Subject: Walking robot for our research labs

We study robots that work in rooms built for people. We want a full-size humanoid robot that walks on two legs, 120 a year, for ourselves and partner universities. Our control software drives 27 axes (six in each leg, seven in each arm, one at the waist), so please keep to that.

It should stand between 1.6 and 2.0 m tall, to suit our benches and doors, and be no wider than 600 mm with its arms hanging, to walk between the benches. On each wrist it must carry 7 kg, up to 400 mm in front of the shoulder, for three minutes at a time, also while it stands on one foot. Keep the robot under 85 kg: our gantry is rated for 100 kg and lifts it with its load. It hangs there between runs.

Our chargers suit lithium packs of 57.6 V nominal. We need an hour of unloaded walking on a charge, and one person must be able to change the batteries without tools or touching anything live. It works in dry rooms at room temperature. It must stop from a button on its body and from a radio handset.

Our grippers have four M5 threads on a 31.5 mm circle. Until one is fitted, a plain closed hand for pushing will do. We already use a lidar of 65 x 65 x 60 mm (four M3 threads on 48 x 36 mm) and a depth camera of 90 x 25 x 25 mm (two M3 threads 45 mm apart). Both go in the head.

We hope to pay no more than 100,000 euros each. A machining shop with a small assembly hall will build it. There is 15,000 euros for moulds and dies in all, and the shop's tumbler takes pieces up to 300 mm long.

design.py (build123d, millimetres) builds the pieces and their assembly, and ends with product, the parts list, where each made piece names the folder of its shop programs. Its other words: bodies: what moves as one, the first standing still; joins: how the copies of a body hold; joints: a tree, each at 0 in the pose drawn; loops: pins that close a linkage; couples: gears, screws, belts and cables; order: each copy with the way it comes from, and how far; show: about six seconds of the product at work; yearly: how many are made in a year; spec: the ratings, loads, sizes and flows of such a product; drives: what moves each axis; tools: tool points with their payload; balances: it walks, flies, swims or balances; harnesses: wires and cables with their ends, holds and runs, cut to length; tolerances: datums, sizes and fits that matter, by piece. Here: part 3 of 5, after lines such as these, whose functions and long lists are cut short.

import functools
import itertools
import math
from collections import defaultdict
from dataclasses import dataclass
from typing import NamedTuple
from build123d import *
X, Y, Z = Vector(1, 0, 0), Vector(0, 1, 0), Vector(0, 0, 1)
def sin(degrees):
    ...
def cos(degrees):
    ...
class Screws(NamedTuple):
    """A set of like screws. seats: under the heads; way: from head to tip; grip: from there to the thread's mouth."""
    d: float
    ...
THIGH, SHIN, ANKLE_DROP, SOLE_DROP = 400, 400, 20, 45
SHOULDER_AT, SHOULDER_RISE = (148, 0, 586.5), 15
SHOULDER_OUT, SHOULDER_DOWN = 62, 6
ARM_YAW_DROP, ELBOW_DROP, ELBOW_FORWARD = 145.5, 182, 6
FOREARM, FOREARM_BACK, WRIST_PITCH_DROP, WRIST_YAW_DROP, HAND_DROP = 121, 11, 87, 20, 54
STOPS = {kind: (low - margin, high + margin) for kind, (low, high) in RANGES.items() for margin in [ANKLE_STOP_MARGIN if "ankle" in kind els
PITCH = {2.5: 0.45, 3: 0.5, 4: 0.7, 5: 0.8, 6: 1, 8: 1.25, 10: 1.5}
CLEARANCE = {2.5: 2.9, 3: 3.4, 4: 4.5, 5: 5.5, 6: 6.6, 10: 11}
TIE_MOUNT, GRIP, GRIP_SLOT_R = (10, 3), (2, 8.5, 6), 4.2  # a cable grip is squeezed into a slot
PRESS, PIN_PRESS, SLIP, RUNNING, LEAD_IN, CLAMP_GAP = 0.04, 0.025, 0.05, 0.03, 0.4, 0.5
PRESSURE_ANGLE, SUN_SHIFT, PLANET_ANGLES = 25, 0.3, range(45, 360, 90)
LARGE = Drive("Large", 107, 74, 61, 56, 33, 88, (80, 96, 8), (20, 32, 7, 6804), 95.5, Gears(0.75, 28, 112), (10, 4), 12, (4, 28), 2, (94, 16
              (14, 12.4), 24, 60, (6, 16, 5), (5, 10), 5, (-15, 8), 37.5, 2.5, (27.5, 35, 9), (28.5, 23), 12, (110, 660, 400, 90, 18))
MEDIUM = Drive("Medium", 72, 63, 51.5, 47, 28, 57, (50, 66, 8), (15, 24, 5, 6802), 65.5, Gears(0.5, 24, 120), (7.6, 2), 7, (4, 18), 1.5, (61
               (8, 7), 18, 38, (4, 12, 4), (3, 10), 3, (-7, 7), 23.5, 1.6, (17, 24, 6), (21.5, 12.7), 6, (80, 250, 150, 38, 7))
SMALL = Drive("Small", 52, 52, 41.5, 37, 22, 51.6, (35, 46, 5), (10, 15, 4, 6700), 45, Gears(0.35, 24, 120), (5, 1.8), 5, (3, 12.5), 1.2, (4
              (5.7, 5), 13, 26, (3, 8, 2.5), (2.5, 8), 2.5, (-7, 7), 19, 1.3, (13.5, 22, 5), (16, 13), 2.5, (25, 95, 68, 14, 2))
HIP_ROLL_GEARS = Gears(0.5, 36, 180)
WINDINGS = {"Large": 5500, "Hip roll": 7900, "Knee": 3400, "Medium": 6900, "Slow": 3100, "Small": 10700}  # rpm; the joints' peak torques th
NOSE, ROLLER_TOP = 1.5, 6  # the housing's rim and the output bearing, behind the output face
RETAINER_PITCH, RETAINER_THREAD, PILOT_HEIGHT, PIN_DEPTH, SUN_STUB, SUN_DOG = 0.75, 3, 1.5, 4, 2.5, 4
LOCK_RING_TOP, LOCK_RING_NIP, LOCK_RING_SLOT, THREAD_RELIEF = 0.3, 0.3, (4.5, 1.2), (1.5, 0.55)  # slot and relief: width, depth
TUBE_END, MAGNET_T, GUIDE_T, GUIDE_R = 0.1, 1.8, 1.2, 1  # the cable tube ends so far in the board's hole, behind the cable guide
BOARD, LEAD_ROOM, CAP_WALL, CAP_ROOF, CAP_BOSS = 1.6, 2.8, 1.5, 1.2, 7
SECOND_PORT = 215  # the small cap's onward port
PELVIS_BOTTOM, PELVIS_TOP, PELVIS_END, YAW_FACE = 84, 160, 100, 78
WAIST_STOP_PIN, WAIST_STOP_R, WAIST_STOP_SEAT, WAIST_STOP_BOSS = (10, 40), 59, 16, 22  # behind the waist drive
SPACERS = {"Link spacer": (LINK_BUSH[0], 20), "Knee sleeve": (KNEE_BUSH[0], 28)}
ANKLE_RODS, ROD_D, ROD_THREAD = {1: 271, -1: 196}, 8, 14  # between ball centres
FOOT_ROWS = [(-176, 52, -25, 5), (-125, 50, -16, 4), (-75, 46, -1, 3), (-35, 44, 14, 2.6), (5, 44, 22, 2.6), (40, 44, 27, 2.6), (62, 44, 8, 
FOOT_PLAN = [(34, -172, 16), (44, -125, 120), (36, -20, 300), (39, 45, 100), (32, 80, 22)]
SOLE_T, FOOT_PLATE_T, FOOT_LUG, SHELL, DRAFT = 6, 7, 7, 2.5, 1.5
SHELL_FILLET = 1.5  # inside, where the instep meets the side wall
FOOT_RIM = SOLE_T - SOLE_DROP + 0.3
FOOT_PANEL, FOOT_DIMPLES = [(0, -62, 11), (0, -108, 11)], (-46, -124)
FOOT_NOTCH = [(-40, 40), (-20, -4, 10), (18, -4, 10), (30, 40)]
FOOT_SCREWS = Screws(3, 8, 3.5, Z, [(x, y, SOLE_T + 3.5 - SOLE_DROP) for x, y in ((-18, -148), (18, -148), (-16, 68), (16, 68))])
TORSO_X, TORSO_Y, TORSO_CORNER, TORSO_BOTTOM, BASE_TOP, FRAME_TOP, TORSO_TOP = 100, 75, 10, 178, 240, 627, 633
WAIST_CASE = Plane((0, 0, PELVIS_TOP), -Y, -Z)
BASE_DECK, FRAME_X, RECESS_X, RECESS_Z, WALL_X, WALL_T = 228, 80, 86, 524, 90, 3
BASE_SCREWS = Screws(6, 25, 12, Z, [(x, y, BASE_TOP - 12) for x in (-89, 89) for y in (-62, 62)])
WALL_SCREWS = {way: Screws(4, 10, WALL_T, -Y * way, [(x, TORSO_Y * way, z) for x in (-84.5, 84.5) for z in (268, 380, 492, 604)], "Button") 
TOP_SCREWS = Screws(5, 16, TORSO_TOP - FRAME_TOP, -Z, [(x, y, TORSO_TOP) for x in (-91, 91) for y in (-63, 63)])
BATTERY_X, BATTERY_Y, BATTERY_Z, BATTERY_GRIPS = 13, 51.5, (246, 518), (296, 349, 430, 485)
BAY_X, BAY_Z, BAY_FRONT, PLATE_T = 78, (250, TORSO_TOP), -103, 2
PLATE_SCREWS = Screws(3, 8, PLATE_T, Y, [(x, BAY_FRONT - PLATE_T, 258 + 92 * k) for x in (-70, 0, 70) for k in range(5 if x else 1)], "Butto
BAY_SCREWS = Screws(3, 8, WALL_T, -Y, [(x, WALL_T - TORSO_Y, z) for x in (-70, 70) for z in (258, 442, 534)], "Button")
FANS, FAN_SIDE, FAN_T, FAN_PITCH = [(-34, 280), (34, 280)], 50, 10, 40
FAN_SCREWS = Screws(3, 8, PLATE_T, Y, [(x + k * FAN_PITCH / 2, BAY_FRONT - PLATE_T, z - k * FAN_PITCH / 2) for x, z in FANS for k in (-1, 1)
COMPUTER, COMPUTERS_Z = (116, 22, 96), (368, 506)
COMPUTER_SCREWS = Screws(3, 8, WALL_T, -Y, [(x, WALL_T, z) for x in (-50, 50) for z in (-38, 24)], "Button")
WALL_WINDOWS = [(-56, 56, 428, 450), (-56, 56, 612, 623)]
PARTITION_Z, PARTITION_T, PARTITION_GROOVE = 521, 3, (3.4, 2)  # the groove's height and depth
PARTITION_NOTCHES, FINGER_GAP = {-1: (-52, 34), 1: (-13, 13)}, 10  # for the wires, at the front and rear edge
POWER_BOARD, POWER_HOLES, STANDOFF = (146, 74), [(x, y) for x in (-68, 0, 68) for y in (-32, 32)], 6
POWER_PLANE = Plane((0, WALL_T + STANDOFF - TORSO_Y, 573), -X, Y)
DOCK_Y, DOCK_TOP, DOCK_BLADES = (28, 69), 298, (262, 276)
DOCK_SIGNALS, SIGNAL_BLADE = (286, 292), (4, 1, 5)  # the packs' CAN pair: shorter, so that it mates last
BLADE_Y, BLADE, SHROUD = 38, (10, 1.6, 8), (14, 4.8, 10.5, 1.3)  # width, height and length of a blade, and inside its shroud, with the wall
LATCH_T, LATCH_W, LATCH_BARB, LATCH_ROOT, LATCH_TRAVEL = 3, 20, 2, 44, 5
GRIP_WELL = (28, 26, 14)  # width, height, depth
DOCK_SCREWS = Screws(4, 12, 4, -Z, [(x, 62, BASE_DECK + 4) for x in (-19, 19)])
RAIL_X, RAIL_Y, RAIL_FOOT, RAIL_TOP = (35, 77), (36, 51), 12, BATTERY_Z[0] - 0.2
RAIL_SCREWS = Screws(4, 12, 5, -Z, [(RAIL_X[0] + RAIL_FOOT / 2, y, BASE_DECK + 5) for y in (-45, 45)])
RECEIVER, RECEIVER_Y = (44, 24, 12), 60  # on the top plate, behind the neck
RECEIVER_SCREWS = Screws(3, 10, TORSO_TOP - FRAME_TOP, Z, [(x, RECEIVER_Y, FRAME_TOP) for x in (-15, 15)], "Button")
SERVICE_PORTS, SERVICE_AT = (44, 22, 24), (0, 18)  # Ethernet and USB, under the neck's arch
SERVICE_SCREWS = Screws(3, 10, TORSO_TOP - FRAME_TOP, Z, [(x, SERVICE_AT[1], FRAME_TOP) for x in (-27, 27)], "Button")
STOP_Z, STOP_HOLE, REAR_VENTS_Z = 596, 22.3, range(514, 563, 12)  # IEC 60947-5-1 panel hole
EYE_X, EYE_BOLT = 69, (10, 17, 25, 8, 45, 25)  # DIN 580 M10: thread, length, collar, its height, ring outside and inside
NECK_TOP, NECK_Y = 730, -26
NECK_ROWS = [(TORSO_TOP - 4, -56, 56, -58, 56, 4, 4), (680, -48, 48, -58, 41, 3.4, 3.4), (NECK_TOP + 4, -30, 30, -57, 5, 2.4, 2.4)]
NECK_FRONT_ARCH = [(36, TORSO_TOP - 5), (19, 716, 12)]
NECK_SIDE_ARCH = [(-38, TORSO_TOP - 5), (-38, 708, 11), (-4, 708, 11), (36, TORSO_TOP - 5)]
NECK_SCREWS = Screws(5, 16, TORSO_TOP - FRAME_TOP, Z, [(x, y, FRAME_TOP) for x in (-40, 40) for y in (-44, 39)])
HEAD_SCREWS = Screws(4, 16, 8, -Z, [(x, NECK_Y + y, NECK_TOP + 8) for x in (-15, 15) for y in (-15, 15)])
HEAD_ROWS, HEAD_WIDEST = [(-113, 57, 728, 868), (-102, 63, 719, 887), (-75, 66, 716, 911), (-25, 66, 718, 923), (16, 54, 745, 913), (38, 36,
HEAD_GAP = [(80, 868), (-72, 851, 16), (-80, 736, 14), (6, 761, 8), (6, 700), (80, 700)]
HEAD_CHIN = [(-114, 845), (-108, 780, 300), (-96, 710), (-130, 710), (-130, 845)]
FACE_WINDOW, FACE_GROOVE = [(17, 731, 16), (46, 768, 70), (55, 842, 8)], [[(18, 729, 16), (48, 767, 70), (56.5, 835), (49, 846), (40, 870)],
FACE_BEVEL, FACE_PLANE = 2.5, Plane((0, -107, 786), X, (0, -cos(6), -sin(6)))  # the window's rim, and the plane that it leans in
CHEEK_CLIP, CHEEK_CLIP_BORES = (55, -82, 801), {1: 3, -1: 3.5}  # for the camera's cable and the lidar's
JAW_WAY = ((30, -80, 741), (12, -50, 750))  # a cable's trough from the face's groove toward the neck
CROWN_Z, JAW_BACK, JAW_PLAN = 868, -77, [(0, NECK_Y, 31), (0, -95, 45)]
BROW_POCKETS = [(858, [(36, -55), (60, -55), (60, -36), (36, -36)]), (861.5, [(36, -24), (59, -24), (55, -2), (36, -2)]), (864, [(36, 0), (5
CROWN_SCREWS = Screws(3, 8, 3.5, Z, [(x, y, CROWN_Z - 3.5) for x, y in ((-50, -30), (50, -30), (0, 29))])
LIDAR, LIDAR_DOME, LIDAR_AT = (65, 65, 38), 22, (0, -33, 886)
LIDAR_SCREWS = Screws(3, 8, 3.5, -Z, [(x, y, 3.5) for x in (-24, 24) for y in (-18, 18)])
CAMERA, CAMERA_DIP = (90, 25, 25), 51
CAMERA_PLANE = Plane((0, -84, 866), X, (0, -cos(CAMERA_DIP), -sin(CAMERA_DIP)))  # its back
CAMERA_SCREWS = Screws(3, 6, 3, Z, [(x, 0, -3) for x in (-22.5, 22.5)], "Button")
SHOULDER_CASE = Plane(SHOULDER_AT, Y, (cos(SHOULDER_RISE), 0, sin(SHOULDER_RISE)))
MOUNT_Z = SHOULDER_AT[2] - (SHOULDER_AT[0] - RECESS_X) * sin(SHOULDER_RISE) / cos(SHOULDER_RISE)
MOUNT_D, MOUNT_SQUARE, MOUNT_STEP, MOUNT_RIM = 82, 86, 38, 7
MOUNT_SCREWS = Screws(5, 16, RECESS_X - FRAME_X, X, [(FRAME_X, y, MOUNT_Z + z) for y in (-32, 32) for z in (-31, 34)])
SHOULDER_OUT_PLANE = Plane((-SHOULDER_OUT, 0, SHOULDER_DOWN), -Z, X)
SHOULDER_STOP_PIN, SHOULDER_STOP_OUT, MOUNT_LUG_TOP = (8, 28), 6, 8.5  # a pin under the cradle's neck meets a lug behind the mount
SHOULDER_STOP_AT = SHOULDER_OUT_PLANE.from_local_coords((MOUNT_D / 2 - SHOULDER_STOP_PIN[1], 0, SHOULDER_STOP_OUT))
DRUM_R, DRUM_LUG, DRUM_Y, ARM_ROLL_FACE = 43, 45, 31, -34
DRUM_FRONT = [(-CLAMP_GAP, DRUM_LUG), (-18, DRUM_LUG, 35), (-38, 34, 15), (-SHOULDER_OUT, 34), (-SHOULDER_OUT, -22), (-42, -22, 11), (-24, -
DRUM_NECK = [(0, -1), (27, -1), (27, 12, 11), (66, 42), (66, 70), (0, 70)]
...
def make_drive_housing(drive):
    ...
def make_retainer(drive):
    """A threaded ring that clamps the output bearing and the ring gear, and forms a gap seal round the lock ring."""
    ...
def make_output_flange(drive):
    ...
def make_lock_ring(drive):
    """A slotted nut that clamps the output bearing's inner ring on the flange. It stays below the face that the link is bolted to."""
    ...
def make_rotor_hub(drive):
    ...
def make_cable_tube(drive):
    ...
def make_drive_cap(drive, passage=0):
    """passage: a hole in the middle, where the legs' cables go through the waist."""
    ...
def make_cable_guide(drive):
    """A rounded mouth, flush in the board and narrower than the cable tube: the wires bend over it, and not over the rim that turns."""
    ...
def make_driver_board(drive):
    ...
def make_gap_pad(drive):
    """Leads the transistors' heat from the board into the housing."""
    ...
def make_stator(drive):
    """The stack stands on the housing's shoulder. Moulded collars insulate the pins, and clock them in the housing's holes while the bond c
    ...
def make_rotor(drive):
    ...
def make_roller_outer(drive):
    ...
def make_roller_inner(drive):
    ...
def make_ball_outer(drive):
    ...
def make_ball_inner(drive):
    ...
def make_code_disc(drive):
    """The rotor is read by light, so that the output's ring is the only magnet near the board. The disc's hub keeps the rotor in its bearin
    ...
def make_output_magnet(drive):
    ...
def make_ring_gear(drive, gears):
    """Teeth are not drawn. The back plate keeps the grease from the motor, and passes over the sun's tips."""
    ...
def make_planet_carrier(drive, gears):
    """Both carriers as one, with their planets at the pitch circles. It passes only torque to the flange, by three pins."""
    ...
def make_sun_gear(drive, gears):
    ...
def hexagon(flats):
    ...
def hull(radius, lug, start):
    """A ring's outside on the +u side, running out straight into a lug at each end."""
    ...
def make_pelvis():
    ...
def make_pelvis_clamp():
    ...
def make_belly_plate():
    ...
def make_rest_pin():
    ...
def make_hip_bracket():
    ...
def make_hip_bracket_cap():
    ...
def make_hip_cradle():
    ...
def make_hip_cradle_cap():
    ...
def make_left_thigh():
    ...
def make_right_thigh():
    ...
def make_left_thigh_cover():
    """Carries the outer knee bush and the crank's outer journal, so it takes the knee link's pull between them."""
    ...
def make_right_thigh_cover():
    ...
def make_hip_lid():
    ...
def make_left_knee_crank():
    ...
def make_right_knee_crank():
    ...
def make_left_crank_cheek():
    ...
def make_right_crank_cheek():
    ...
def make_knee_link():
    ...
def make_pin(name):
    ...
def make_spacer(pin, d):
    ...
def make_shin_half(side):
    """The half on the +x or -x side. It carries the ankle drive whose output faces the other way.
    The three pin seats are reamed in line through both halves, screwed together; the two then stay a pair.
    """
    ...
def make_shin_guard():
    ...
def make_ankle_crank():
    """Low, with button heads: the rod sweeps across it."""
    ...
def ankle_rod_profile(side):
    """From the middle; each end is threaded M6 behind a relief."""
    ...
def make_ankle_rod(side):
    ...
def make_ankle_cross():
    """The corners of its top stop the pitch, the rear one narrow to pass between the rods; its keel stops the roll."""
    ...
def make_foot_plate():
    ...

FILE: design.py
@functools.cache
def foot_form(wall):
    """The outside of the shell, or its inside, a wall further in."""
    plan = outline(both(FOOT_PLAN)).outer_wire()
    instep = flowing([(y, wall - half, half - wall, wall - 2 * SOLE_DROP - top, top - 1.2 * wall, full, full) for y, half, top, full in FOOT_ROWS], Y)
    with BuildPart() as form:
        extrude(across(Z, FOOT_RIM - wall) * Face(plan.offset_2d(-wall) if wall else plan), amount=80, dir=Z, taper=DRAFT)
        add(instep, mode=Mode.INTERSECT)
        if wall:
            fillet([edge for edge in form.edges() if min(v.Z for v in edge.vertices()) > FOOT_RIM], SHELL_FILLET)
            extrude(across(Z, FOOT_RIM - wall) * box(-30, 30, -28, 49, 7), amount=80, dir=Z, taper=DRAFT)
            for x, y, _ in FOOT_SCREWS.seats:
                turned([(2, 0), (4, 0), (4.4, 40), (1.7, 40), (2, 6)], Plane((x, y, SOLE_T + FOOT_PLATE_T - SOLE_DROP)), Mode.SUBTRACT)
        else:
            pocket(X, -50, 50, outline(FOOT_NOTCH))
            for sketch, depth in ((lever(*FOOT_PANEL), 0.4), *[(disc(1.5, 0, y), 0.6) for y in FOOT_DIMPLES]):
                cutter = extrude(across(Z, -20) * sketch, amount=40, dir=Z, taper=-2, mode=Mode.PRIVATE)
                add(cutter - Pos(0, 0, -depth) * instep, mode=Mode.SUBTRACT)
    return form.part


@functools.cache
def make_foot_shell():
    with BuildPart() as part:
        add(foot_form(0))
        add(foot_form(SHELL), mode=Mode.SUBTRACT)
    return finished(part)


@functools.cache
def make_sole():
    with BuildPart() as part:
        pad(Z, -SOLE_DROP, SOLE_T - SOLE_DROP, outline(both(FOOT_PLAN)))
        drill(part, [Hole("through", (x, y, -SOLE_DROP), Z, 6.5, SOLE_T) for x, y, _ in FOOT_SCREWS.seats])  # to reach the shell's screws
    return finished(part)


# ================================================================ torso
def torso_plan():
    return box(-TORSO_X, TORSO_X, -TORSO_Y, TORSO_Y, TORSO_CORNER)


@functools.cache
def make_torso_base():
    deck = [(78, -71, 7), (78, -52, 3), (96, -52, 9), (96, 52, 9), (78, 52, 3), (78, 71, 7)]
    well = [(46, -71, 7), (78, -71, 7), (78, -52, 3), (96, -52, 9), (96, 52, 9), (78, 52, 3), (78, 71, 7), (46, 71, 7), (46, 42, 9), (59, 20, 40), (59, -20, 40), (46, -42, 9)]
    pin_d, pin_top = WAIST_STOP_PIN[0], PELVIS_TOP - WAIST_STOP_SEAT + WAIST_STOP_PIN[1]
    groove_d, groove_top = 2 * WAIST_STOP_R + pin_d + 2, pin_top + 1
    with BuildPart() as part:
        bevelled(Z, BASE_TOP, TORSO_BOTTOM, torso_plan(), 3)
        pocket(Z, BASE_DECK, BASE_TOP, outline(both(deck)))
        for turn in (0, 180):
            pocket(Z, groove_top + 3, BASE_TOP, Rot(0, 0, turn) * outline(well))
            pocket(Z, TORSO_BOTTOM + 4, BASE_TOP, Rot(0, 0, turn) * blended(outline(well) - disc(groove_d + 6), 7))
        block = stop_block(LARGE.d / 2 - pin_d, groove_d, pin_d, *[90 + angle for angle in STOPS["waist"]])
        pocket(Z, TORSO_BOTTOM, groove_top, blended(disc(groove_d) - block, pin_d / 2 + 0.3))  # the stop pin's groove
        pocket(WAIST_CASE, -LARGE.shoulder, 0, disc(LARGE.d + 2 * SLIP))
        pocket(WAIST_CASE, -LARGE.length, 0, disc(LARGE.cap_d + 0.6))
        pocket(WAIST_CASE, -LARGE.length, -LARGE.shoulder - BOARD, box(0, 66, -9, 9, 6))  # cable way
        drill(part, case_seat(LARGE, WAIST_CASE, 3) + clearance(BASE_SCREWS, BASE_TOP - TORSO_BOTTOM - BASE_SCREWS.grip))
        drill(part, tapped(DOCK_SCREWS) + tapped(RAIL_SCREWS) + tapped(half_turned(RAIL_SCREWS)))
    return finished(part)


@functools.cache
def make_side_frame():
    with BuildPart() as part:
        pad(Z, BASE_TOP, FRAME_TOP, torso_plan() & box(FRAME_X, 110, -80, 80))
        for way in (1, -1):
            pocket(X, FRAME_X, WALL_X + 0.2, box(way * (TORSO_Y - WALL_T), way * 80, BASE_TOP, FRAME_TOP))
            pocket(X, TORSO_X - 5, TORSO_X, lever((way * 59, 275, 3.5), (way * 59, 510, 3.5)))
        pocket(X, FRAME_X, TORSO_X, box(-BATTERY_Y - 0.3, BATTERY_Y + 0.3, BATTERY_Z[0], BATTERY_Z[1] + 0.5, 8.5))
        pocket(X, RECESS_X, TORSO_X, box(-54, 54, RECESS_Z, FRAME_TOP + 20, 8.5))
        pocket(X, FRAME_X, TORSO_X, lever((0, MOUNT_Z, 30), (33, MOUNT_Z, 8.5)))
        pocket(X, FRAME_X, TORSO_X, lever((0, MOUNT_Z, 8.5), (0, MOUNT_Z + 30, 8.5)))  # for a screw head
        pocket(X, FRAME_X, FRAME_X + PARTITION_GROOVE[1], box(-80, 80, PARTITION_Z, PARTITION_Z + PARTITION_GROOVE[0]))
        drill(part, clearance(MOUNT_SCREWS))
        drill(part, [h for screws in (BASE_SCREWS, TOP_SCREWS, *WALL_SCREWS.values()) for h in tapped(screws) if h.at.X > 0])
    return finished(part)

@functools.cache
def make_partition():
    """Roofs the battery bay, so that a hand in an empty bay reaches nothing live. It slides into grooves of the side frames."""
    half_x, half_y = FRAME_X + PARTITION_GROOVE[1] - 0.2, TORSO_Y - WALL_T - 0.1
    with BuildPart() as part:
        pad(Z, PARTITION_Z, PARTITION_Z + PARTITION_T, box(-half_x, half_x, -half_y, half_y, 2))
        for way, (x0, x1) in PARTITION_NOTCHES.items():
            pocket(Z, PARTITION_Z, PARTITION_Z + PARTITION_T, box(x0, x1, way * (TORSO_Y - WALL_T - FINGER_GAP), way * 80, 3))
    return finished(part)


def computer_planes():
    return [Plane((0, -TORSO_Y, z)) for z in COMPUTERS_Z]


def power_screws():
    return carried(Screws(3, 6, BOARD, -Z, [(*p, BOARD) for p in POWER_HOLES], "Button"), POWER_PLANE)


@functools.cache
def make_front_wall():
    with BuildPart() as part:
        pad(Y, -TORSO_Y, WALL_T - TORSO_Y, box(-WALL_X, WALL_X, BASE_TOP + 0.3, FRAME_TOP - 0.3, 1))
        for window in WALL_WINDOWS:
            pocket(Y, -TORSO_Y, 0, box(*window, 5))
        drill(part, clearance(WALL_SCREWS[-1]) + clearance(BAY_SCREWS) + [h for plane in computer_planes() for h in clearance(carried(COMPUTER_SCREWS, plane))])
        drill(part, tapped(power_screws()._replace(grip=BOARD + STANDOFF), WALL_T))
    return finished(part)


@functools.cache
def make_rear_cover():
    """With slots that let the cooling air out."""
    with BuildPart() as part:
        pad(Y, TORSO_Y - WALL_T, TORSO_Y, box(-WALL_X, WALL_X, BASE_TOP + 0.3, FRAME_TOP - 0.3, 1))
        for z in REAR_VENTS_Z:
            pocket(Y, 0, TORSO_Y, lever((-50, z, 2.5), (50, z, 2.5)))
        pocket(Y, 0, TORSO_Y, disc(STOP_HOLE, 0, STOP_Z))
        drill(part, clearance(WALL_SCREWS[1]))
    return finished(part)


@functools.cache
def make_top_plate():
    with BuildPart() as part:
        pad(Z, FRAME_TOP, TORSO_TOP, torso_plan())
        pocket(Z, FRAME_TOP, TORSO_TOP, centred(34, FINGER_GAP, 0, NECK_Y - 3, 4))
        pocket(Z, FRAME_TOP, TORSO_TOP, disc(14, 0, RECEIVER_Y))
        pocket(Z, FRAME_TOP, TORSO_TOP, centred(SERVICE_PORTS[0] + 0.6, SERVICE_PORTS[1] + 0.6, *SERVICE_AT, 2))
        drill(part, clearance(TOP_SCREWS) + clearance(NECK_SCREWS) + clearance(RECEIVER_SCREWS) + clearance(SERVICE_SCREWS))
        drill(part, [Hole("through", (x, 0, TORSO_TOP), -Z, CLEARANCE[10], TORSO_TOP - FRAME_TOP) for x in (-EYE_X, EYE_X)])
    return finished(part)


@functools.cache
def make_computer_bay():
    room = box(3 - BAY_X, BAY_X - 3, BAY_Z[0] + 3, BAY_Z[1] - 3)
    for x, _, z in PLATE_SCREWS.seats:
        room -= box(x - 4.5 - 9 * (x < 0), x + 4.5 + 9 * (x > 0), z - 4.5 - 9 * (z < 260), z + 4.5 + 9 * (z > 620))
    with BuildPart() as part:
        pad(Y, BAY_FRONT, -TORSO_Y, box(-BAY_X, BAY_X, *BAY_Z, 6))
        pocket(Y, BAY_FRONT, -TORSO_Y, blended(room, 4.1))
        drill(part, tapped(PLATE_SCREWS) + tapped(BAY_SCREWS))
    return finished(part)


@functools.cache
def make_front_plate():
    with BuildPart() as part:
        pad(Y, BAY_FRONT - PLATE_T, BAY_FRONT, box(-BAY_X, BAY_X, *BAY_Z, 6))
        for x, z in FANS:
            for inner, outer in ((10, 21), (26, 37)):
                for slot in (disc(outer) - disc(inner) - [Rot(0, 0, a) * box(0, 20, -1.25, 1.25) for a in (90, 210, 330)]).faces():
                    pocket(Y, BAY_FRONT - PLATE_T, BAY_FRONT, Pos(x, z) * blended(slot, 1))
        drill(part, clearance(PLATE_SCREWS) + clearance(FAN_SCREWS))
    return finished(part)


def shroud(y, z, play=0):
    width, height, _, wall = SHROUD
    return centred(width + 2 * wall + play, height + 2 * wall + play, y, z) - centred(width - play, height - play, y, z)


@functools.cache
def make_battery():
    """A pack with two pairs of finger wells in its face, and a sprung latch at each end that catches behind the side frame.

    A latch's pad is the inner wall of the outer well: the pinch that grips a pair of wells, with 10 N, also draws the barb in.
    The sockets lie low, plus above minus and the data pair above both, so the pack seats only the right way up.
    """
    width, height, depth = GRIP_WELL
    floor, stem = TORSO_X - depth, TORSO_X - depth - LATCH_T
    with BuildPart() as part:
        bevelled(X, BATTERY_X, TORSO_X, box(-BATTERY_Y, BATTERY_Y, *BATTERY_Z, 9), 2)
        pocket(X, TORSO_X - 1.5, TORSO_X, box(-30, 30, BATTERY_Z[0] + 14, BATTERY_Z[1] - 10, 6))
        for z in BATTERY_GRIPS:
            pocket(X, floor, TORSO_X, centred(width, height, 0, z, 2))
        for way, end, well in ((-1, BATTERY_Z[0], BATTERY_GRIPS[0]), (1, BATTERY_Z[1], BATTERY_GRIPS[-1])):
            wall = -abs(end - well) - height / 2
            back, face = wall + LATCH_TRAVEL, wall + LATCH_TRAVEL + LATCH_T
            room = [(LATCH_ROOT + 1, 5), (LATCH_ROOT + 1, -7), (stem - 8, -7), (stem - 8, wall), (floor + 1, wall), (floor + 1, 5)]
            latch = [(LATCH_ROOT, -LATCH_T), (stem, -LATCH_T), (stem, back), (TORSO_X - 1.5, back), (TORSO_X - 1.5, face), (floor, face), (floor, 0),
                     (FRAME_X, 0), (FRAME_X, LATCH_BARB), (FRAME_X - 8, 0), (LATCH_ROOT, 0)]
            pocket(Y, -LATCH_W / 2 - 1, LATCH_W / 2 + 1, outline([(x, end + way * z) for x, z in room]))
            pad(Y, -LATCH_W / 2, LATCH_W / 2, outline([(x, end + way * z) for x, z in latch]))
            for levels, blade in ((DOCK_BLADES, BLADE), (DOCK_SIGNALS, SIGNAL_BLADE)):
                for z in levels:
                    pocket(X, BATTERY_X, BATTERY_X + blade[2] + 1, centred(blade[0] + 1, blade[1], way * BLADE_Y, z))
            for z in DOCK_BLADES:
                pocket(X, BATTERY_X, BATTERY_X + SHROUD[2] + 0.5, shroud(way * BLADE_Y, z, 0.5))
    return finished(part)


@functools.cache
def make_battery_rail():
    """Two runners with a lead-in, which carry a pack's weight in place of the dock's blades."""
    inner, outer = RAIL_X
    runner = [(inner, BASE_DECK), (inner + RAIL_FOOT, BASE_DECK), (outer, RAIL_TOP - 8), (outer, RAIL_TOP - 3), (outer - 10, RAIL_TOP), (inner, RAIL_TOP)]
    with BuildPart() as part:
        pad(Y, -RAIL_Y[0], RAIL_Y[0], box(56, 66, RAIL_TOP - 8, RAIL_TOP - 2))
        for way in (1, -1):
            pad(Y, way * RAIL_Y[0], way * RAIL_Y[1], outline(runner))
        drill(part, clearance(RAIL_SCREWS, 14))
    return finished(part)


@functools.cache
def make_battery_dock():
    """A two-sided connector that both packs slide onto. Each power blade ends inside a shroud too narrow for a finger."""
    with BuildPart() as part:
        pad(X, -BATTERY_X, BATTERY_X, outline([(56, BASE_DECK), (DOCK_Y[1], BASE_DECK), (DOCK_Y[1], DOCK_TOP), (DOCK_Y[0], DOCK_TOP), (DOCK_Y[0], 250), (56, 242)]))
        pad(Z, BASE_DECK, BASE_DECK + DOCK_SCREWS.grip, box(-24, 24, 56, DOCK_Y[1], 2))
        for z in DOCK_BLADES:
            pad(X, -BATTERY_X - BLADE[2], BATTERY_X + BLADE[2], centred(*BLADE[:2], BLADE_Y, z))
            pad(X, -BATTERY_X - SHROUD[2], BATTERY_X + SHROUD[2], shroud(BLADE_Y, z))
        for z in DOCK_SIGNALS:
            pad(X, -BATTERY_X - SIGNAL_BLADE[2], BATTERY_X + SIGNAL_BLADE[2], centred(*SIGNAL_BLADE[:2], BLADE_Y, z))
        drill(part, clearance(DOCK_SCREWS))
    return finished(part)


@functools.cache
def make_computer():
    width, depth, height = COMPUTER
    with BuildPart() as part:
        pad(Y, -depth, 0, box(-width / 2, width / 2, -height / 2, height / 2, 3))
        for x in range(-48, 49, 8):
            pocket(Z, -height / 2, height / 2, box(x - 2.5, x + 2.5, -depth, 6 - depth))
        drill(part, tapped(COMPUTER_SCREWS))
    return finished(part)


@functools.cache
def make_power_board():
    with BuildPart() as part:
        pad(Z, 0, BOARD, box(-POWER_BOARD[0] / 2, POWER_BOARD[0] / 2, -POWER_BOARD[1] / 2, POWER_BOARD[1] / 2))
        drill(part, [Hole("through", (*p, 0), Z, 3.2, BOARD) for p in POWER_HOLES])
    return finished(part)


@functools.cache
def make_standoff():
    with BuildPart() as part:
        pad(Z, 0, STANDOFF, hexagon(5.5))
        pad(Z, -WALL_T, 0, disc(3))
        drill(part, [Hole("tap", (0, 0, STANDOFF), -Z, 3, STANDOFF - 0.7, True)])
    return finished(part)


@functools.cache
def make_fan_frame():
    half, corner = FAN_SIDE / 2, FAN_PITCH / 2
    with BuildPart() as part:
        pad(Y, 0, FAN_T, box(-half, half, -half, half, 3) - disc(FAN_SIDE - 2.6))
        pad(Y, FAN_T - 2, FAN_T, disc(21) + [Rot(0, 0, a) * box(0, half - 0.5, -1.5, 1.5) for a in (90, 210, 330)])
        pad(Y, 2, FAN_T, disc(3))
        drill(part, [Hole("tap", (x, 0, z), Y, 3, FAN_T, True) for x in (-corner, corner) for z in (-corner, corner)])
    return finished(part)


@functools.cache
def make_fan_rotor():
    with BuildPart() as part:
        pad(Y, 0.6, FAN_T - 2.4, disc(21))
        for k in range(7):
            way = Vector(cos(k * 360 / 7), 0, sin(k * 360 / 7))
            pad(Plane((0, 4, 0), Y, way), 9, FAN_SIDE / 2 - 2.5, Rot(0, 0, 50) * box(-4.5, 4.5, -0.4, 0.4))
        pocket(Y, 1.9, FAN_T, disc(3.06))
    return finished(part)


@functools.cache
def make_receiver():
    width, depth, height = RECEIVER
    with BuildPart() as part:
        bevelled(Z, TORSO_TOP, TORSO_TOP + height, centred(width, depth, 0, RECEIVER_Y, 3), 1.5)
        drill(part, tapped(RECEIVER_SCREWS))
    return finished(part)


@functools.cache
def make_service_ports():
    (width, depth, height), (x, y), top = SERVICE_PORTS, SERVICE_AT, TORSO_TOP + 7
    with BuildPart() as part:
        bevelled(Z, TORSO_TOP, top, centred(width + 18, depth + 2, x, y, 4), 0.8)
        pad(Z, top - height, TORSO_TOP, centred(width, depth, x, y, 2))
        pocket(Z, top - 14, top, centred(11.9, 6.9, x - 9, y) + centred(6.2, 10.6, x - 9, y + 1.5))  # RJ45, IEC 60603-7
        pocket(Z, top - 6.2, top, centred(8.34, 2.56, x + 11, y, 1.2))  # USB Type-C
        drill(part, tapped(SERVICE_SCREWS))
    return finished(part)


@functools.cache
def make_stop_button():
    """Along z from the panel's outer face."""
    with BuildPart() as part:
        turned([(0, -28), (10, -28), (10, -12), (11, -12), (11, 0), (14.5, 0), (14.5, 5), (9, 5), (9, 10), (16, 10), (16, 19, 6), (0, 20)])
    return finished(part)


@functools.cache
def make_stop_nut():
    with BuildPart() as part:
        pad(Z, -WALL_T - 4, -WALL_T, hexagon(27) - disc(22))
    return finished(part)


@functools.cache
def make_lifting_eye():
    d, length, collar, height, outside, inside = EYE_BOLT
    with BuildPart() as part:
        turned([(0, -length), (d / 2, -length), (d / 2, 0), (collar / 2, 0), (collar / 2, height / 2), (collar / 2 - 4, height), (0, height)])
        with Locations((0, 0, outside / 2 + 0.5)):
            Torus((outside + inside) / 4, (outside - inside) / 4, rotation=(90, 0, 0))
    return finished(part)


# ================================================================ neck and head
@functools.cache
def make_neck():
    with BuildPart() as part:
        add(flowing(NECK_ROWS))
        trim(Z, TORSO_TOP, NECK_TOP, box(-70, 70, -70, 70))
        pocket(Y, -70, 70, outline(both(NECK_FRONT_ARCH)))
        pocket(X, -70, 70, outline(NECK_SIDE_ARCH))
        drill(part, tapped(NECK_SCREWS) + tapped(HEAD_SCREWS) + [Hole("through", (0, NECK_Y, NECK_TOP), -Z, 20, 16)])
    return finished(part)


@functools.cache
def head_form(wall=0):
    last = len(HEAD_ROWS) - 1
    return flowing([(y + wall * ((k == 0) - (k == last)), wall - half, half - wall, chin + wall, crown - wall * 1.4, 2.2, 2.4, HEAD_WIDEST)
                    for k, (y, half, chin, crown) in enumerate(HEAD_ROWS)], Y)


@functools.cache
def make_head_frame():
    half, (_, lidar_y, lidar_top) = LIDAR[0] / 2 + 0.5, LIDAR_AT
    with BuildPart() as part:
        add(head_form())
        trim(Z, 700, CROWN_Z, box(-80, 80, -112, 80))
        pocket(X, -80, 80, outline(HEAD_GAP))
        pocket(X, -80, 80, outline(HEAD_CHIN))
        pocket(Y, -120, -66, outline(both(FACE_WINDOW)))
        rim = Pos(0, -FACE_PLANE.origin.Z) * outline(both(FACE_WINDOW)).outer_wire()
        add(Solid.make_loft([across(FACE_PLANE, out - FACE_BEVEL) * rim.offset_2d(out) for out in (-3, 7)], ruled=True), mode=Mode.SUBTRACT)
        pocket(Y, -90, -70, outline(both(FACE_GROOVE[1])) - outline(both(FACE_GROOVE[0])))  # cable way
        for side in (1, -1):
            pocket(Z, 840, CROWN_Z, box(side * 43, side * 58, -74, -58, 3))  # cable way
            x, y, z, bore = side * CHEEK_CLIP[0], *CHEEK_CLIP[1:], CHEEK_CLIP_BORES[side]
            pad(Z, z - 3, z + 3, box(x - 3.5, x + 3.5, -90, y + 3) - disc(bore, x, y) - box(x - 0.42 * bore, x + 0.42 * bore, y, y + 3))
            for floor, corners in BROW_POCKETS:
                pocket(Z, floor, CROWN_Z, outline([(side * x, y, 3) for x, y in corners]))
        pocket(Z, 700, 770, box(-80, 80, JAW_BACK, 20) - lever(*JAW_PLAN))
        pad(Z, NECK_TOP, NECK_TOP + 10, disc(61, 0, NECK_Y))
        pocket(Z, 700, NECK_TOP, box(-60, 60, -60, 60))
        pad(Z, CROWN_Z - 2, lidar_top + LIDAR_SCREWS.grip, box(-half - 2.5, half + 2.5, lidar_y - half - 2.5, lidar_y + half - 6, 3))
        pad(CAMERA_PLANE, -CAMERA_SCREWS.grip, 0, box(-32, 32, -20, 8))
        pocket(Z, 840, lidar_top, box(-half, half, lidar_y - half, lidar_y + half, 5))
        pocket(CAMERA_PLANE, 0, 45, box(-CAMERA[0] / 2 - 0.5, CAMERA[0] / 2 + 0.5, -CAMERA[1] / 2 - 0.5, CAMERA[1] / 2 + 0.5, 9))
        pocket(CAMERA_PLANE, -4, 0, box(-12, 12, -6, 9))  # for the camera's plug
        drill(part, clearance(HEAD_SCREWS, 25) + clearance(CROWN_SCREWS, 20) + clearance(carried(LIDAR_SCREWS, Plane(LIDAR_AT))) + clearance(carried(CAMERA_SCREWS, CAMERA_PLANE), 35))
        for side in (1, -1):
            start, end = (Vector(side * x, y, z) for x, y, z in JAW_WAY)
            drill(part, [Hole("through", start, (end - start).normalized(), 7, (end - start).length)])
        drill(part, [Hole("through", (0, NECK_Y, NECK_TOP), Z, 20, 35), Hole("through", LIDAR_AT, Z, 12, LIDAR_SCREWS.grip)])
    return finished(part)


@functools.cache
def make_crown():
    with BuildPart() as room:
        add(head_form(SHELL))
        for x, y, _ in CROWN_SCREWS.seats:
            pocket(Z, CROWN_Z - 5, 930, disc(9, x, y))
    with BuildPart() as part:
        add(head_form())
        add(room.part, mode=Mode.SUBTRACT)
        trim(Z, CROWN_Z, 930, box(-80, 80, -112, HEAD_ROWS[-1][0] - 1))
        drill(part, insert_holes(CROWN_SCREWS))
    return finished(part)


@functools.cache
def make_lidar():
    half = LIDAR[0] / 2
    with BuildPart() as part:
        bevelled(Z, 0, -LIDAR[2], box(-half, half, -half, half, 8), 3)
        with Locations((0, 0, -LIDAR[2])):
            Sphere(LIDAR_DOME)
        drill(part, tapped(LIDAR_SCREWS))
    return finished(part)


@functools.cache
def make_camera():
    width, height, depth = CAMERA
    with BuildPart() as part:
        bevelled(Z, 0, depth, box(-width / 2, width / 2, -height / 2, height / 2, 10), 1)
        drill(part, tapped(CAMERA_SCREWS) + [Hole("flat", (x, 0, depth), -Z, d, 0.8) for x, d in ((-32, 7), (-17, 8), (10, 6), (33, 8))])
    return finished(part)


# ================================================================ shoulder
@functools.cache
def make_shoulder_mount(side):
    """Drawn in its drive's frame; its foot slants by the shoulder's rise. Left and right differ in the place of the stop's lug."""
    half, torso = MOUNT_SQUARE / 2, Plane(SHOULDER_CASE.location.inverse())
    swept = sorted(270 + side * angle for angle in STOPS["shoulder pitch"])
    with BuildPart() as part:
        bevelled(Z, -80, -MOUNT_STEP, box(-half, half, -half, half, 18), 1)  # no larger, for the cutter that reaches past the lug
        bevelled(Z, -MOUNT_STEP, -MOUNT_RIM, disc(MOUNT_D), 3)
        for angle in swept:  # the bevel ends in a notch at each flank of the lug
            pocket(Z, -MOUNT_RIM - 3, 0, Rot(0, 0, angle) * box(0, MOUNT_D, -SHOULDER_STOP_PIN[0] / 2, SHOULDER_STOP_PIN[0] / 2))
        pad(Z, -MOUNT_STEP, MOUNT_LUG_TOP, stop_block(MEDIUM.d / 2 + SLIP, MOUNT_D / 2, SHOULDER_STOP_PIN[0], *swept))
        pocket(torso, 500, 650, box(40, RECESS_X, -60, 60))
        pocket(Z, -MEDIUM.shoulder, 0, disc(MEDIUM.d + 2 * SLIP))
        pocket(Z, -80, 0, disc(MEDIUM.cap_d + 0.6))
        pocket(Z, -80, -MEDIUM.shoulder - BOARD, box(0, 40.5, -7, 7, 5.5))  # cable way
        drill(part, [h._replace(kind="through", depth=22) if h.kind == "pointed" else h for h in case_seat(MEDIUM, Plane.XY, 22)] + tapped(carried(MOUNT_SCREWS, torso)))
    return finished(part)


@functools.cache
def make_shoulder_cradle():
    with BuildPart() as part:
        pad(Y, -DRUM_Y, DRUM_Y, outline(DRUM_FRONT))
        turned(DRUM_NECK, SHOULDER_OUT_PLANE, Mode.INTERSECT)
        pocket(Y, -DRUM_Y, DRUM_Y, disc(MEDIUM.d))
        pocket(X, CRADLE_GRIP[0] - 4.3, 0, lever((-23, CRADLE_GRIP[2], GRIP_SLOT_R), (23, CRADLE_GRIP[2], GRIP_SLOT_R)))  # cable way
        drill(part, output_seat(MEDIUM, SHOULDER_OUT_PLANE, 36, 30) + tapped(DRUM_SCREWS))
        seat = DRUM_NECK[1][0] + SHOULDER_STOP_PIN[1] - MOUNT_D / 2 + 1
        drill(part, [Hole("ream", SHOULDER_STOP_AT - Z * seat, Z, SHOULDER_STOP_PIN[0], seat)])
    return finished(part)


@functools.cache
def make_shoulder_cap():
    with BuildPart() as part:
        bevelled(Y, -DRUM_Y, DRUM_Y, hull(DRUM_R, DRUM_LUG, CLAMP_GAP), 1, (0, 1))
        pocket(Y, -DRUM_Y, DRUM_Y, disc(MEDIUM.d))
        drill(part, clearance(DRUM_SCREWS, 20) + key_seat(MEDIUM, ARM_ROLL_CASE) + tapped(carried(DOME_SCREWS, DOME_PLANE)))
    return finished(part)


@functools.cache
def make_shoulder_dome():
    r, rim = MEDIUM.d / 2 - 0.3, DRUM_R - 0.2
    with BuildPart() as part:
        turned([(0, 7), (rim - 8, 7, 14), (rim, 1.5), (rim, 0), (r, 0), (r, -3), (r - 2, -3), (r - 2, 2), (r - 7, 5), (0, 5)])
        drill(part, clearance(DOME_SCREWS, 6))
    return finished(part)


def keyhole(d, width, end):
    return blended(disc(d) + box(-width / 2, width / 2, end, 0), 4.2)


@functools.cache
def shoulder_form():
    with BuildPart() as form:
        add(flowing(SHOULDER_ROWS))
        rounded(Y, 50, -58, outline(both(SHOULDER_EAR)), 16)
        trim(X, -60, 60, outline([(-70, 50), (ARM_ROLL_FACE, 50), (ARM_ROLL_FACE, BARREL_TOP, 12), (60, BARREL_TOP), (60, BARREL_BOTTOM), (-70, BARREL_BOTTOM)]))
    return form.part


def rounded(axis, start, end, sketch, radius):
    """Trims to an extrusion whose end is rounded all round."""
    block = Solid.extrude(across(axis, start) * sketch, axis * (end - start))
    add(block.fillet(radius, block.faces().sort_by(Axis((0, 0, 0), axis * (end - start)))[-1].edges()), mode=Mode.INTERSECT)


@functools.cache
def make_shoulder_link():
    port = MEDIUM.shoulder + BOARD - ARM_YAW_DROP
    with BuildPart() as part:
        add(shoulder_form())
        pocket(ARM_YAW_CASE, -MEDIUM.shoulder, 0, disc(MEDIUM.d + 2 * SLIP))
        pocket(Z, BARREL_BOTTOM, BARREL_TOP - 5, disc(MEDIUM.cap_d + 0.6))
        stop_rebate(MEDIUM, HUB_LUG, ARM_YAW_CASE.origin, *[180 + angle for angle in STOPS["shoulder yaw"]])
        pocket(Y, BARREL_FACET_Y, 50, Rot(0, 0, SHOULDER_RISE - STOPS["shoulder roll"][0]) * box(-120, 0, SHOULDER_DOWN - MOUNT_D / 2, 0))
        pocket(Y, -70, SHOULDER_LID_Y, keyhole(KEYHOLE_D + 0.6, KEYHOLE_W + 0.6, SHOULDER_LID_END - 0.3))
        pocket(Y, -70, ARM_ROLL_FACE - 6, keyhole(KEYHOLE_WELL, KEYHOLE_WAY, port))
        pocket(Y, -70, -26, box(-KEYHOLE_WAY / 2, KEYHOLE_WAY / 2, port, port + 16, 4.2))  # cable way
        drill(part, output_seat(MEDIUM, ARM_ROLL_OUT, 13, 7) + case_seat(MEDIUM, ARM_YAW_CASE, 34, ARM_YAW_BOLTS) + tapped(SHOULDER_LID_SCREWS))
        drill(part, [Hole("blind", at, -Y, 3.3, 5.5) for at in BARREL_MARKS])
    return finished(part)


@functools.cache
def make_right_shoulder_link():
    return mirrored(make_shoulder_link())


@functools.cache
def make_shoulder_lid():
    with BuildPart() as part:
        add(shoulder_form())
        trim(Y, -70, SHOULDER_LID_Y, keyhole(KEYHOLE_D, KEYHOLE_W, SHOULDER_LID_END))
        drill(part, clearance(SHOULDER_LID_SCREWS, 8))
    return finished(part)


# ================================================================ upper arm and forearm
@functools.cache
def upper_arm_form():
    with BuildPart() as form:
        add(flowing(UPPER_ARM_ROWS))
        trim(X, -50, 50, outline(UPPER_ARM_SIDE))
    return form.part


@functools.cache
def make_arm_hub():
    """The band under the shoulder. It is bolted to the yaw drive in the open; the upper arm then goes onto its tenon from the side."""
    inner, outer, half, end = ARM_TENON
    with BuildPart() as part:
        bevelled(Z, 0, -ARM_BAND_T, disc(ARM_BAND_D), 0.6)
        bevelled(Z, -ARM_BAND_T, end, box(inner, outer, SLIP / 2 - half, half - SLIP / 2, 1), LEAD_IN)
        stop_lug(MEDIUM, HUB_LUG, 180)
        drill(part, output_seat(MEDIUM, ARM_YAW_OUT, -end - MEDIUM.bolt[2], -end) + clearance(ARM_TENON_SCREWS))
    return finished(part)


@functools.cache
def make_left_upper_arm():
    _, seat, half, end = ARM_TENON
    with BuildPart() as part:
        add(upper_arm_form())
        pocket(X, -50, UPPER_ARM_SPLIT, box(-70, 70, -240, 10))
        pocket(X, -50, UPPER_ARM_FLOOR, outline(UPPER_ARM_ROOM))
        pocket(X, -50, seat, box(-half, half, end - 7, 10, 6))
        pocket(ELBOW_CASE, -MEDIUM.shoulder, 0, disc(MEDIUM.d + 2 * SLIP))
        pocket(ELBOW_CASE, -MEDIUM.length, 0, disc(MEDIUM.cap_d + 0.6))
        pocket(ELBOW_CASE, -MEDIUM.length, -MEDIUM.shoulder - BOARD, box(0, 50, -7, 7))  # cable way
        drill(part, case_seat(MEDIUM, ELBOW_CASE, 0) + tapped(ARM_COVER_SCREWS) + tapped(ARM_TENON_SCREWS))
        drill(part, tapped(carried(ELBOW_RIM_SCREW, ELBOW_CASE), ELBOW_FACE - MEDIUM.shoulder - UPPER_ARM_SPLIT))
    return finished(part)


@functools.cache
def make_right_upper_arm():
    return mirrored(make_left_upper_arm())


@functools.cache
def make_left_arm_cover():
    with BuildPart() as part:
        add(upper_arm_form())
        trim(X, -50, UPPER_ARM_SPLIT, box(-70, 70, -240, -0.4))
        pocket(ELBOW_CASE, -MEDIUM.shoulder - 7, 0, disc(MEDIUM.d + 1.5) - disc(ELBOW_RIM_BOSS, *ELBOW_RIM_AT))
        pocket(ELBOW_CASE, -MEDIUM.length - 0.5, 0, disc(MEDIUM.cap_d + 2) + box(0, 170, -18, 6, 4))
        drill(part, clearance(ARM_COVER_SCREWS, 14) + clearance(carried(ELBOW_RIM_SCREW, ELBOW_CASE), 14))
    return finished(part)


@functools.cache
def make_right_arm_cover():
    return mirrored(make_left_arm_cover())


@functools.cache
def forearm_form():
    with BuildPart() as form:
        add(flowing(FOREARM_ROWS))
        rounded(X, -40, 56, outline(FOREARM_EAR), 14)
        pocket(X, -50, ELBOW_FACE, outline(FOREARM_SCOOP))
        pocket(Z, -140, NOSE - FOREARM, box(-60, 60, -60, 60))
    return form.part

@functools.cache
def make_left_forearm():
    with BuildPart() as part:
        add(forearm_form())
        pocket(WRIST_ROLL_CASE, -SMALL.length - 0.3, 0, disc(SMALL.d + SLIP))
        stop_rebate(SMALL, WRIST_LUG, WRIST_ROLL_CASE.origin, *sorted(90 - angle for angle in STOPS["wrist roll"]))
        pocket(X, ELBOW_LID_X, 70, keyhole(KEYHOLE_D + 0.6, KEYHOLE_W + 0.6, ELBOW_LID_END - 0.3))
        pocket(X, ELBOW_FACE + 6, 70, keyhole(KEYHOLE_WELL, KEYHOLE_WAY + 2, -44))
        drill(part, output_seat(MEDIUM, ELBOW_OUT, 12, 7) + case_seat(SMALL, WRIST_ROLL_CASE, 6) + tapped(ELBOW_LID_SCREWS))
        drill(part, [Hole("through", FOREARM_WAY[0], (FOREARM_WAY[1] - FOREARM_WAY[0]).normalized(), 8, (FOREARM_WAY[1] - FOREARM_WAY[0]).length)])
    return finished(part)


@functools.cache
def make_right_forearm():
    return mirrored(make_left_forearm())


@functools.cache
def make_left_elbow_lid():
    with BuildPart() as part:
        add(forearm_form())
        trim(X, ELBOW_LID_X, 70, keyhole(KEYHOLE_D, KEYHOLE_W, ELBOW_LID_END))
        drill(part, clearance(ELBOW_LID_SCREWS, 8))
    return finished(part)


@functools.cache
def make_right_elbow_lid():
    return mirrored(make_left_elbow_lid())


# ================================================================ wrist and hand
@functools.cache
def make_wrist_housing():
    with BuildPart() as part:
        pad(X, -WRIST_X, WRIST_X, outline(both(WRIST_SIDE)))
        pad(X, -WRIST_LUG_FOOT[0] / 2, WRIST_LUG_FOOT[0] / 2, box(*WRIST_LUG_FOOT[1:3], -WRIST_LUG_FOOT[3], 0))
        stop_lug(SMALL, WRIST_LUG, 90)
        pocket(X, -WRIST_X, WRIST_X, disc(SMALL.d + SLIP, 0, WRIST_DRIVE_Z))
        pocket(X, WRIST_FACE + WRIST_CRANK_T - 0.5, WRIST_X, box(-WRIST_CRANK - WRIST_EYE_R - 0.5, -10, -70, WRIST_DRIVE_Z))  # the link's way
        pocket(Z, -14, 0, lever((-26, 0, GRIP_SLOT_R), (0, 0, GRIP_SLOT_R)))  # cable way
        pocket(WRIST_PITCH_CASE, -SMALL.length - 1, -SMALL.shoulder - BOARD, Rot(0, 0, SECOND_PORT) * box(0, 45, -9, 4.5))  # cable way
        drill(part, output_seat(SMALL, WRIST_ROLL_OUT, 65) + case_seat(SMALL, WRIST_PITCH_CASE, 4) + tapped(CHEEK_SCREWS) + tapped(half_turned(CHEEK_SCREWS)))
    return finished(part)


@functools.cache
def make_wrist_cheek():
    with BuildPart() as part:
        bevelled(X, WRIST_X, WRIST_X + WRIST_CHEEK_T, outline(both(WRIST_CHEEK)), 2.4)
        drill(part, clearance(CHEEK_SCREWS, 3) + [Hole("ream", (WRIST_X + WRIST_CHEEK_T, 0, -WRIST_PITCH_DROP), -X, WRIST_BUSH[1], WRIST_CHEEK_T, True)])
    return finished(part)


@functools.cache
def make_wrist_crank():
    with BuildPart() as part:
        pad(Z, 0, WRIST_CRANK_T, lever((0, 0, 18), (WRIST_CRANK, 0, 7.3)))
        drill(part, output_seat(SMALL, Plane.XY, WRIST_CRANK_T - SMALL.bolt[2]) + [Hole("ream", (WRIST_CRANK, 0, WRIST_CRANK_T), -Z, WRIST_LINK_SEAT, WRIST_CRANK_T, True)])
    return finished(part)


@functools.cache
def make_wrist_link():
    length = WRIST_PITCH_DROP + WRIST_DRIVE_Z
    with BuildPart() as part:
        pad(X, 0, WRIST_LINK_T, lever((0, 0, WRIST_EYE_R), (0, length, WRIST_EYE_R)))
        drill(part, [Hole("ream", (WRIST_LINK_T, 0, z), -X, WRIST_BUSH[0], WRIST_LINK_T, True) for z in (0, length)])
    return finished(part)


@functools.cache
def make_wrist_yoke():
    step = WRIST_FACE + WRIST_CRANK_T
    with BuildPart() as part:
        bevelled(Y, -YOKE_Y, YOKE_Y + 1.5, outline(both(YOKE_FRONT)), 1.5, (0, 1))
        pocket(Y, -30, 30, disc(SMALL.d + SLIP, 0, -WRIST_YAW_DROP))
        pocket(X, step, 40, box(-30, -7, -6.5, 20, 4.2))  # the link's way
        pocket(Z, 3, 12, lever((0, 2, 4.5), (0, 19.5, 4.5)))  # cable way
        drill(part, case_seat(SMALL, WRIST_YAW_CASE, 3) + [Hole("ream", (k * YOKE_X, 0, 0), -X * k, *WRIST_PIN_SEAT) for k in (1, -1)])
        drill(part, [Hole("ream", (step, -WRIST_CRANK, 0), -X, WRIST_LINK_SEAT, WRIST_CRANK_T)])
    return finished(part)


@functools.cache
def make_hand_bracket():
    front, r = WRIST_YAW_FACE - HAND_PLATE_T, HAND_FLANGE_D / 2
    with BuildPart() as part:
        bevelled(Y, WRIST_YAW_FACE, front, outline(both([(r, -HAND_DROP), (r, -36, 30), (18, 19, 18)])), 2)
        pad(Z, -HAND_DROP, HAND_FLANGE_T - HAND_DROP, outline(both([(r, WRIST_YAW_FACE), (r, r, r - 0.1)])))
        drill(part, output_seat(SMALL, WRIST_YAW_OUT, HAND_PLATE_T - SMALL.bolt[2]) + clearance(HAND_SCREWS))
        drill(part, [Hole("blind", (x, front, z), Y, 5, 3) for x, z in HAND_MARKS])
    return finished(part)


@functools.cache
def make_left_hand():
    """The fixed hand, with its fingers curled."""
    with BuildPart() as finger:
        for k, (a, b) in enumerate(zip(FINGER, FINGER[1:])):
            with BuildPart() as bone:
                pad(Y, k * 0.6 - FINGER_W / 2, FINGER_W / 2 - k * 0.6, lever((*a[:2], a[2] - 0.7), b))
                fillet([e for face in bone.faces().filter_by(Plane.XZ) for e in face.edges()], 5)
    with BuildPart() as part:
        add(flowing(PALM_ROWS))
        with Locations(*[(0, y, shorter) for y, shorter in FINGERS]):
            add(finger.part)
        for k, (a, b) in enumerate(zip(THUMB, THUMB[1:])):
            run = Vector(b[:3]) - Vector(a[:3])
            r0, r1 = a[3] - k, b[3]
            turned([(0, -r0), (r0, -r0, r0 * 0.8), (r1, run.length + r1, r1 * 0.8), (0, run.length + r1)], Plane(a[:3], z_dir=run))
        hollow = [(min(z, -11), x0 + SHELL + (z == 0) * 2, x1 - SHELL - (z == 0) * 2, y0 + SHELL, y1 - SHELL, *full) for z, x0, x1, y0, y1, *full in PALM_ROWS[1:]]
        add(flowing(hollow), mode=Mode.SUBTRACT)
        for y, shorter in FINGERS:
            pocket(Y, y - FINGER_W / 2 + 3, y + FINGER_W / 2 - 3, lever(*[(x, z + shorter, r - 3.7) for x, z, r in FINGER[:2]]))
        drill(part, insert_holes(carried(HAND_SCREWS, Plane((0, 0, HAND_DROP)))) + [Hole("through", (0, 0, 0), -Z, 18, 14)])
    return finished(part)


@functools.cache
def make_right_hand():
    return mirrored(make_left_hand())


# ================================================================ the list of pieces
PIECES, SHAPES = {}, {}
AL6061, AL7075, NYLON = "aluminium 6061-T6", "aluminium 7075-T6", "PA12"
TOUGH_STEEL = "alloy steel 42CrMo4"  # bought quenched and tempered, 750 MPa yield
BLACK, BLACK_PLASTIC = "#262628 anodised", "#28282a plastic"


def threads(shape):
    return [{"male": False, "d": h.d, "pitch": PITCH[h.d], "from": list(h.at), "to": list(h.at + h.way * h.depth)} for h in shape.holes if h.kind == "tap"]


def thread(male, d, pitch, z0, z1):
    return {"male": male, "d": d, "pitch": pitch, "from": [0, 0, z0], "to": [0, 0, z1]}


def made(name, material, finish, make, *sizes, **more):
    SHAPES[name] = functools.partial(make, *sizes)
    PIECES[name] = {"folder": name.lower().replace(" ", "_"), "material": material, "finish": finish, **more}


def bought(name, sold_as, make, *sizes, **more):
    SHAPES[name] = functools.partial(make, *sizes)
    PIECES[name] = {"bought": sold_as, **more}
    return name


def steel(grams):
    return {"material": "hardened steel", "finish": "steel", "grams": round(grams, 1)}


def list_motor(name, drive):
    motor = "frameless torque motor {} x {}, 60 V, wound for {} rpm, {} N m rated (S2, 5 min), {} N m peak, with winding thermistor".format(*drive.motor[:2], WINDINGS[name], *drive.torque)
    bought(f"{name} stator", motor, make_stator, drive, material="electrical steel and copper", finish="copper", grams=drive.grams[2])
    bought(f"{name} rotor", motor, make_rotor, drive, material="steel with NdFeB magnets", finish="blackened steel", grams=drive.grams[3])


def list_gears(name, drive, gears):
    reducer = (f"planetary reducer set {drive.ring_d} mm, {gears.ratio}:1, case-hardened and ground: two stages of module {gears.module} at {PRESSURE_ANGLE} degrees, "
               f"hollow suns of {gears.sun} teeth, ring of {gears.ring}, {len(PLANET_ANGLES)} planets each, {drive.faces[0]} and {drive.faces[1]} wide")
    for piece, make, share in (("ring gear", make_ring_gear, 0.29), ("planet carrier", make_planet_carrier, 0.68), ("sun gear", make_sun_gear, 0.03)):
        bought(f"{name} {piece}", reducer, make, drive, gears, **steel(drive.grams[1] * share))


def list_drive(drive):
    size, (roller_g, *_, ball_g) = drive.name, drive.grams
    ring_thread = (drive.roller[1] + 2, RETAINER_PITCH, -NOSE, -NOSE - RETAINER_THREAD)
    made(f"{size} housing", AL6061, BLACK, make_drive_housing, drive, threads=[thread(False, *ring_thread)])
    made(f"{size} retainer", AL7075, BLACK, make_retainer, drive, threads=[thread(True, *ring_thread)])
    lock_thread = lock_thread_d(drive), RETAINER_PITCH
    made(f"{size} output flange", AL7075, BLACK, make_output_flange, drive, threads=[thread(True, *lock_thread, 0, THREAD_RELIEF[0] - ROLLER_TOP - LOCK_RING_NIP)])
    made(f"{size} lock ring", AL7075, BLACK, make_lock_ring, drive, threads=[thread(False, *lock_thread, -LOCK_RING_TOP, -ROLLER_TOP)])
    made(f"{size} rotor hub", AL7075, "aluminium", make_rotor_hub, drive)
    made(f"{size} cable tube", "stainless steel 303", "stainless steel", make_cable_tube, drive)
    made(f"{size} cable guide", "PA6", "white plastic", make_cable_guide, drive)
    made(f"{size} drive cap", AL6061, BLACK, make_drive_cap, drive)
    made(f"{size} driver board", "FR4", "green plastic", make_driver_board, drive)
    list_motor(size, drive)
    bought(f"{size} gap pad", "thermal gap pad {1} x {2} x 3, soft, 6 W/mK, self-adhesive".format(*drive.bridge), make_gap_pad, drive,  # drawn as squeezed
           material="silicone", finish="blue rubber", grams=round(drive.bridge[1] * drive.bridge[2] * 0.009, 1))
    list_gears(size, drive, drive.gears)
    roller = "crossed roller bearing {} x {} x {}, slim, sealed".format(*drive.roller)
    bought(f"{size} output bearing outer", roller, make_roller_outer, drive, **steel(roller_g / 2))
    bought(f"{size} output bearing inner", roller, make_roller_inner, drive, **steel(roller_g / 2))
    ball = "thin section ball bearing {} x {} x {}, {}-2Z".format(*drive.ball)
    bought(f"{size} rotor bearing outer", ball, make_ball_outer, drive, **steel(ball_g * 0.6))
    bought(f"{size} rotor bearing inner", ball, make_ball_inner, drive, **steel(ball_g * 0.4))
    bought(f"{size} rotor encoder ring", f"reflective optical encoder disc, absolute, on a hub of bore {drive.ball[0]}", make_code_disc, drive,
           material="aluminium", finish="chrome", grams=round(drive.ball[0] ** 2 / 210, 1))
    bought(f"{size} output encoder ring", f"magnetic encoder ring, diametral, bore {drive.tube[0]}", make_output_magnet, drive,
           material="NdFeB", finish="nickel", grams=round((drive.tube[0] + 2) * MAGNET_T * 0.047, 1))


for drive_size in (LARGE, MEDIUM, SMALL):
    list_drive(drive_size)
list_motor("Hip roll", LARGE)
list_gears("Hip roll", LARGE, HIP_ROLL_GEARS)
list_motor("Knee", LARGE)
list_motor("Slow", MEDIUM)  # for the axes that run at 9 rad/s
made("Waist drive cap", AL6061, BLACK, make_drive_cap, LARGE, 16)
made("Pelvis", AL7075, BLACK, make_pelvis)
made("Pelvis clamp", AL7075, BLACK, make_pelvis_clamp)
made("Belly plate", AL6061, BLACK, make_belly_plate)
made("Rest pin", AL7075, BLACK, make_rest_pin)
made("Hip bracket", AL7075, BLACK, make_hip_bracket)
made("Hip bracket cap", AL7075, BLACK, make_hip_bracket_cap)
made("Hip cradle", AL7075, BLACK, make_hip_cradle)
made("Hip cradle cap", AL7075, BLACK, make_hip_cradle_cap)
made("Left thigh", AL7075, BLACK, make_left_thigh)
made("Right thigh", AL7075, BLACK, make_right_thigh)
made("Left thigh cover", AL7075, BLACK, make_left_thigh_cover)
made("Right thigh cover", AL7075, BLACK, make_right_thigh_cover)
made("Hip lid", NYLON, BLACK_PLASTIC, make_hip_lid)
made("Left knee crank", AL7075, "aluminium", make_left_knee_crank)
made("Right knee crank", AL7075, "aluminium", make_right_knee_crank)
made("Left crank cheek", AL7075, "aluminium", make_left_crank_cheek)
made("Right crank cheek", AL7075, "aluminium", make_right_crank_cheek)
made("Knee link", TOUGH_STEEL, "blackened steel", make_knee_link)
for pin_name in PINS:
    made(pin_name, "bearing steel 100Cr6", "steel", make_pin, pin_name)
for spacer_name, spacer_sizes in SPACERS.items():
    made(spacer_name, AL6061, BLACK, make_spacer, *spacer_sizes)
made("Shin left half", AL7075, BLACK, make_shin_half, 1)
made("Shin right half", AL7075, BLACK, make_shin_half, -1)
made("Shin guard", "acetal (POM)", BLACK_PLASTIC, make_shin_guard)
made("Ankle crank", AL7075, "aluminium", make_ankle_crank)
RODS = {1: "Long ankle rod", -1: "Short ankle rod"}
for rod_side, rod_name in RODS.items():
    rod_tip = ankle_rod_profile(rod_side)[0][1]
    made(rod_name, TOUGH_STEEL, "blackened steel", make_ankle_rod, rod_side, threads=[thread(True, 6, 1, k * rod_tip, k * (rod_tip - ROD_THREAD)) for k in (1, -1)])
made("Ankle cross", AL7075, BLACK, make_ankle_cross)
made("Foot plate", AL7075, BLACK, make_foot_plate)
made("Foot shell", "ABS", "#353538 plastic", make_foot_shell)
made("Sole", "rubber NR", "black rubber", make_sole)
made("Torso base", AL6061, BLACK, make_torso_base)
made("Battery rail", NYLON, BLACK_PLASTIC, make_battery_rail)
made("Side frame", AL6061, BLACK, make_side_frame)
made("Partition", "PC V0", "black plastic", make_partition)
made("Front wall", AL6061, BLACK, make_front_wall)
made("Rear cover", AL6061, BLACK, make_rear_cover)
made("Top plate", AL6061, BLACK, make_top_plate)
made("Computer bay", AL6061, BLACK, make_computer_bay)
made("Front plate", AL6061, BLACK, make_front_plate)
made("Power board", "FR4", "green plastic", make_power_board)
made("Neck", AL6061, BLACK, make_neck)
made("Head frame", NYLON, BLACK_PLASTIC, make_head_frame)
made("Crown", NYLON, BLACK_PLASTIC, make_crown)
made("Shoulder mount", AL6061, BLACK, make_shoulder_mount, 1)
made("Shoulder cradle", AL7075, BLACK, make_shoulder_cradle)
made("Shoulder cap", AL7075, BLACK, make_shoulder_cap)
made("Shoulder dome", NYLON, BLACK_PLASTIC, make_shoulder_dome)
made("Shoulder link", AL6061, BLACK, make_shoulder_link)
made("Shoulder lid", NYLON, BLACK_PLASTIC, make_shoulder_lid)
made("Arm hub", AL7075, BLACK, make_arm_hub)
made("Left upper arm", AL7075, BLACK, make_left_upper_arm)
made("Right upper arm", AL7075, BLACK, make_right_upper_arm)
made("Left arm cover", NYLON, BLACK_PLASTIC, make_left_arm_cover)
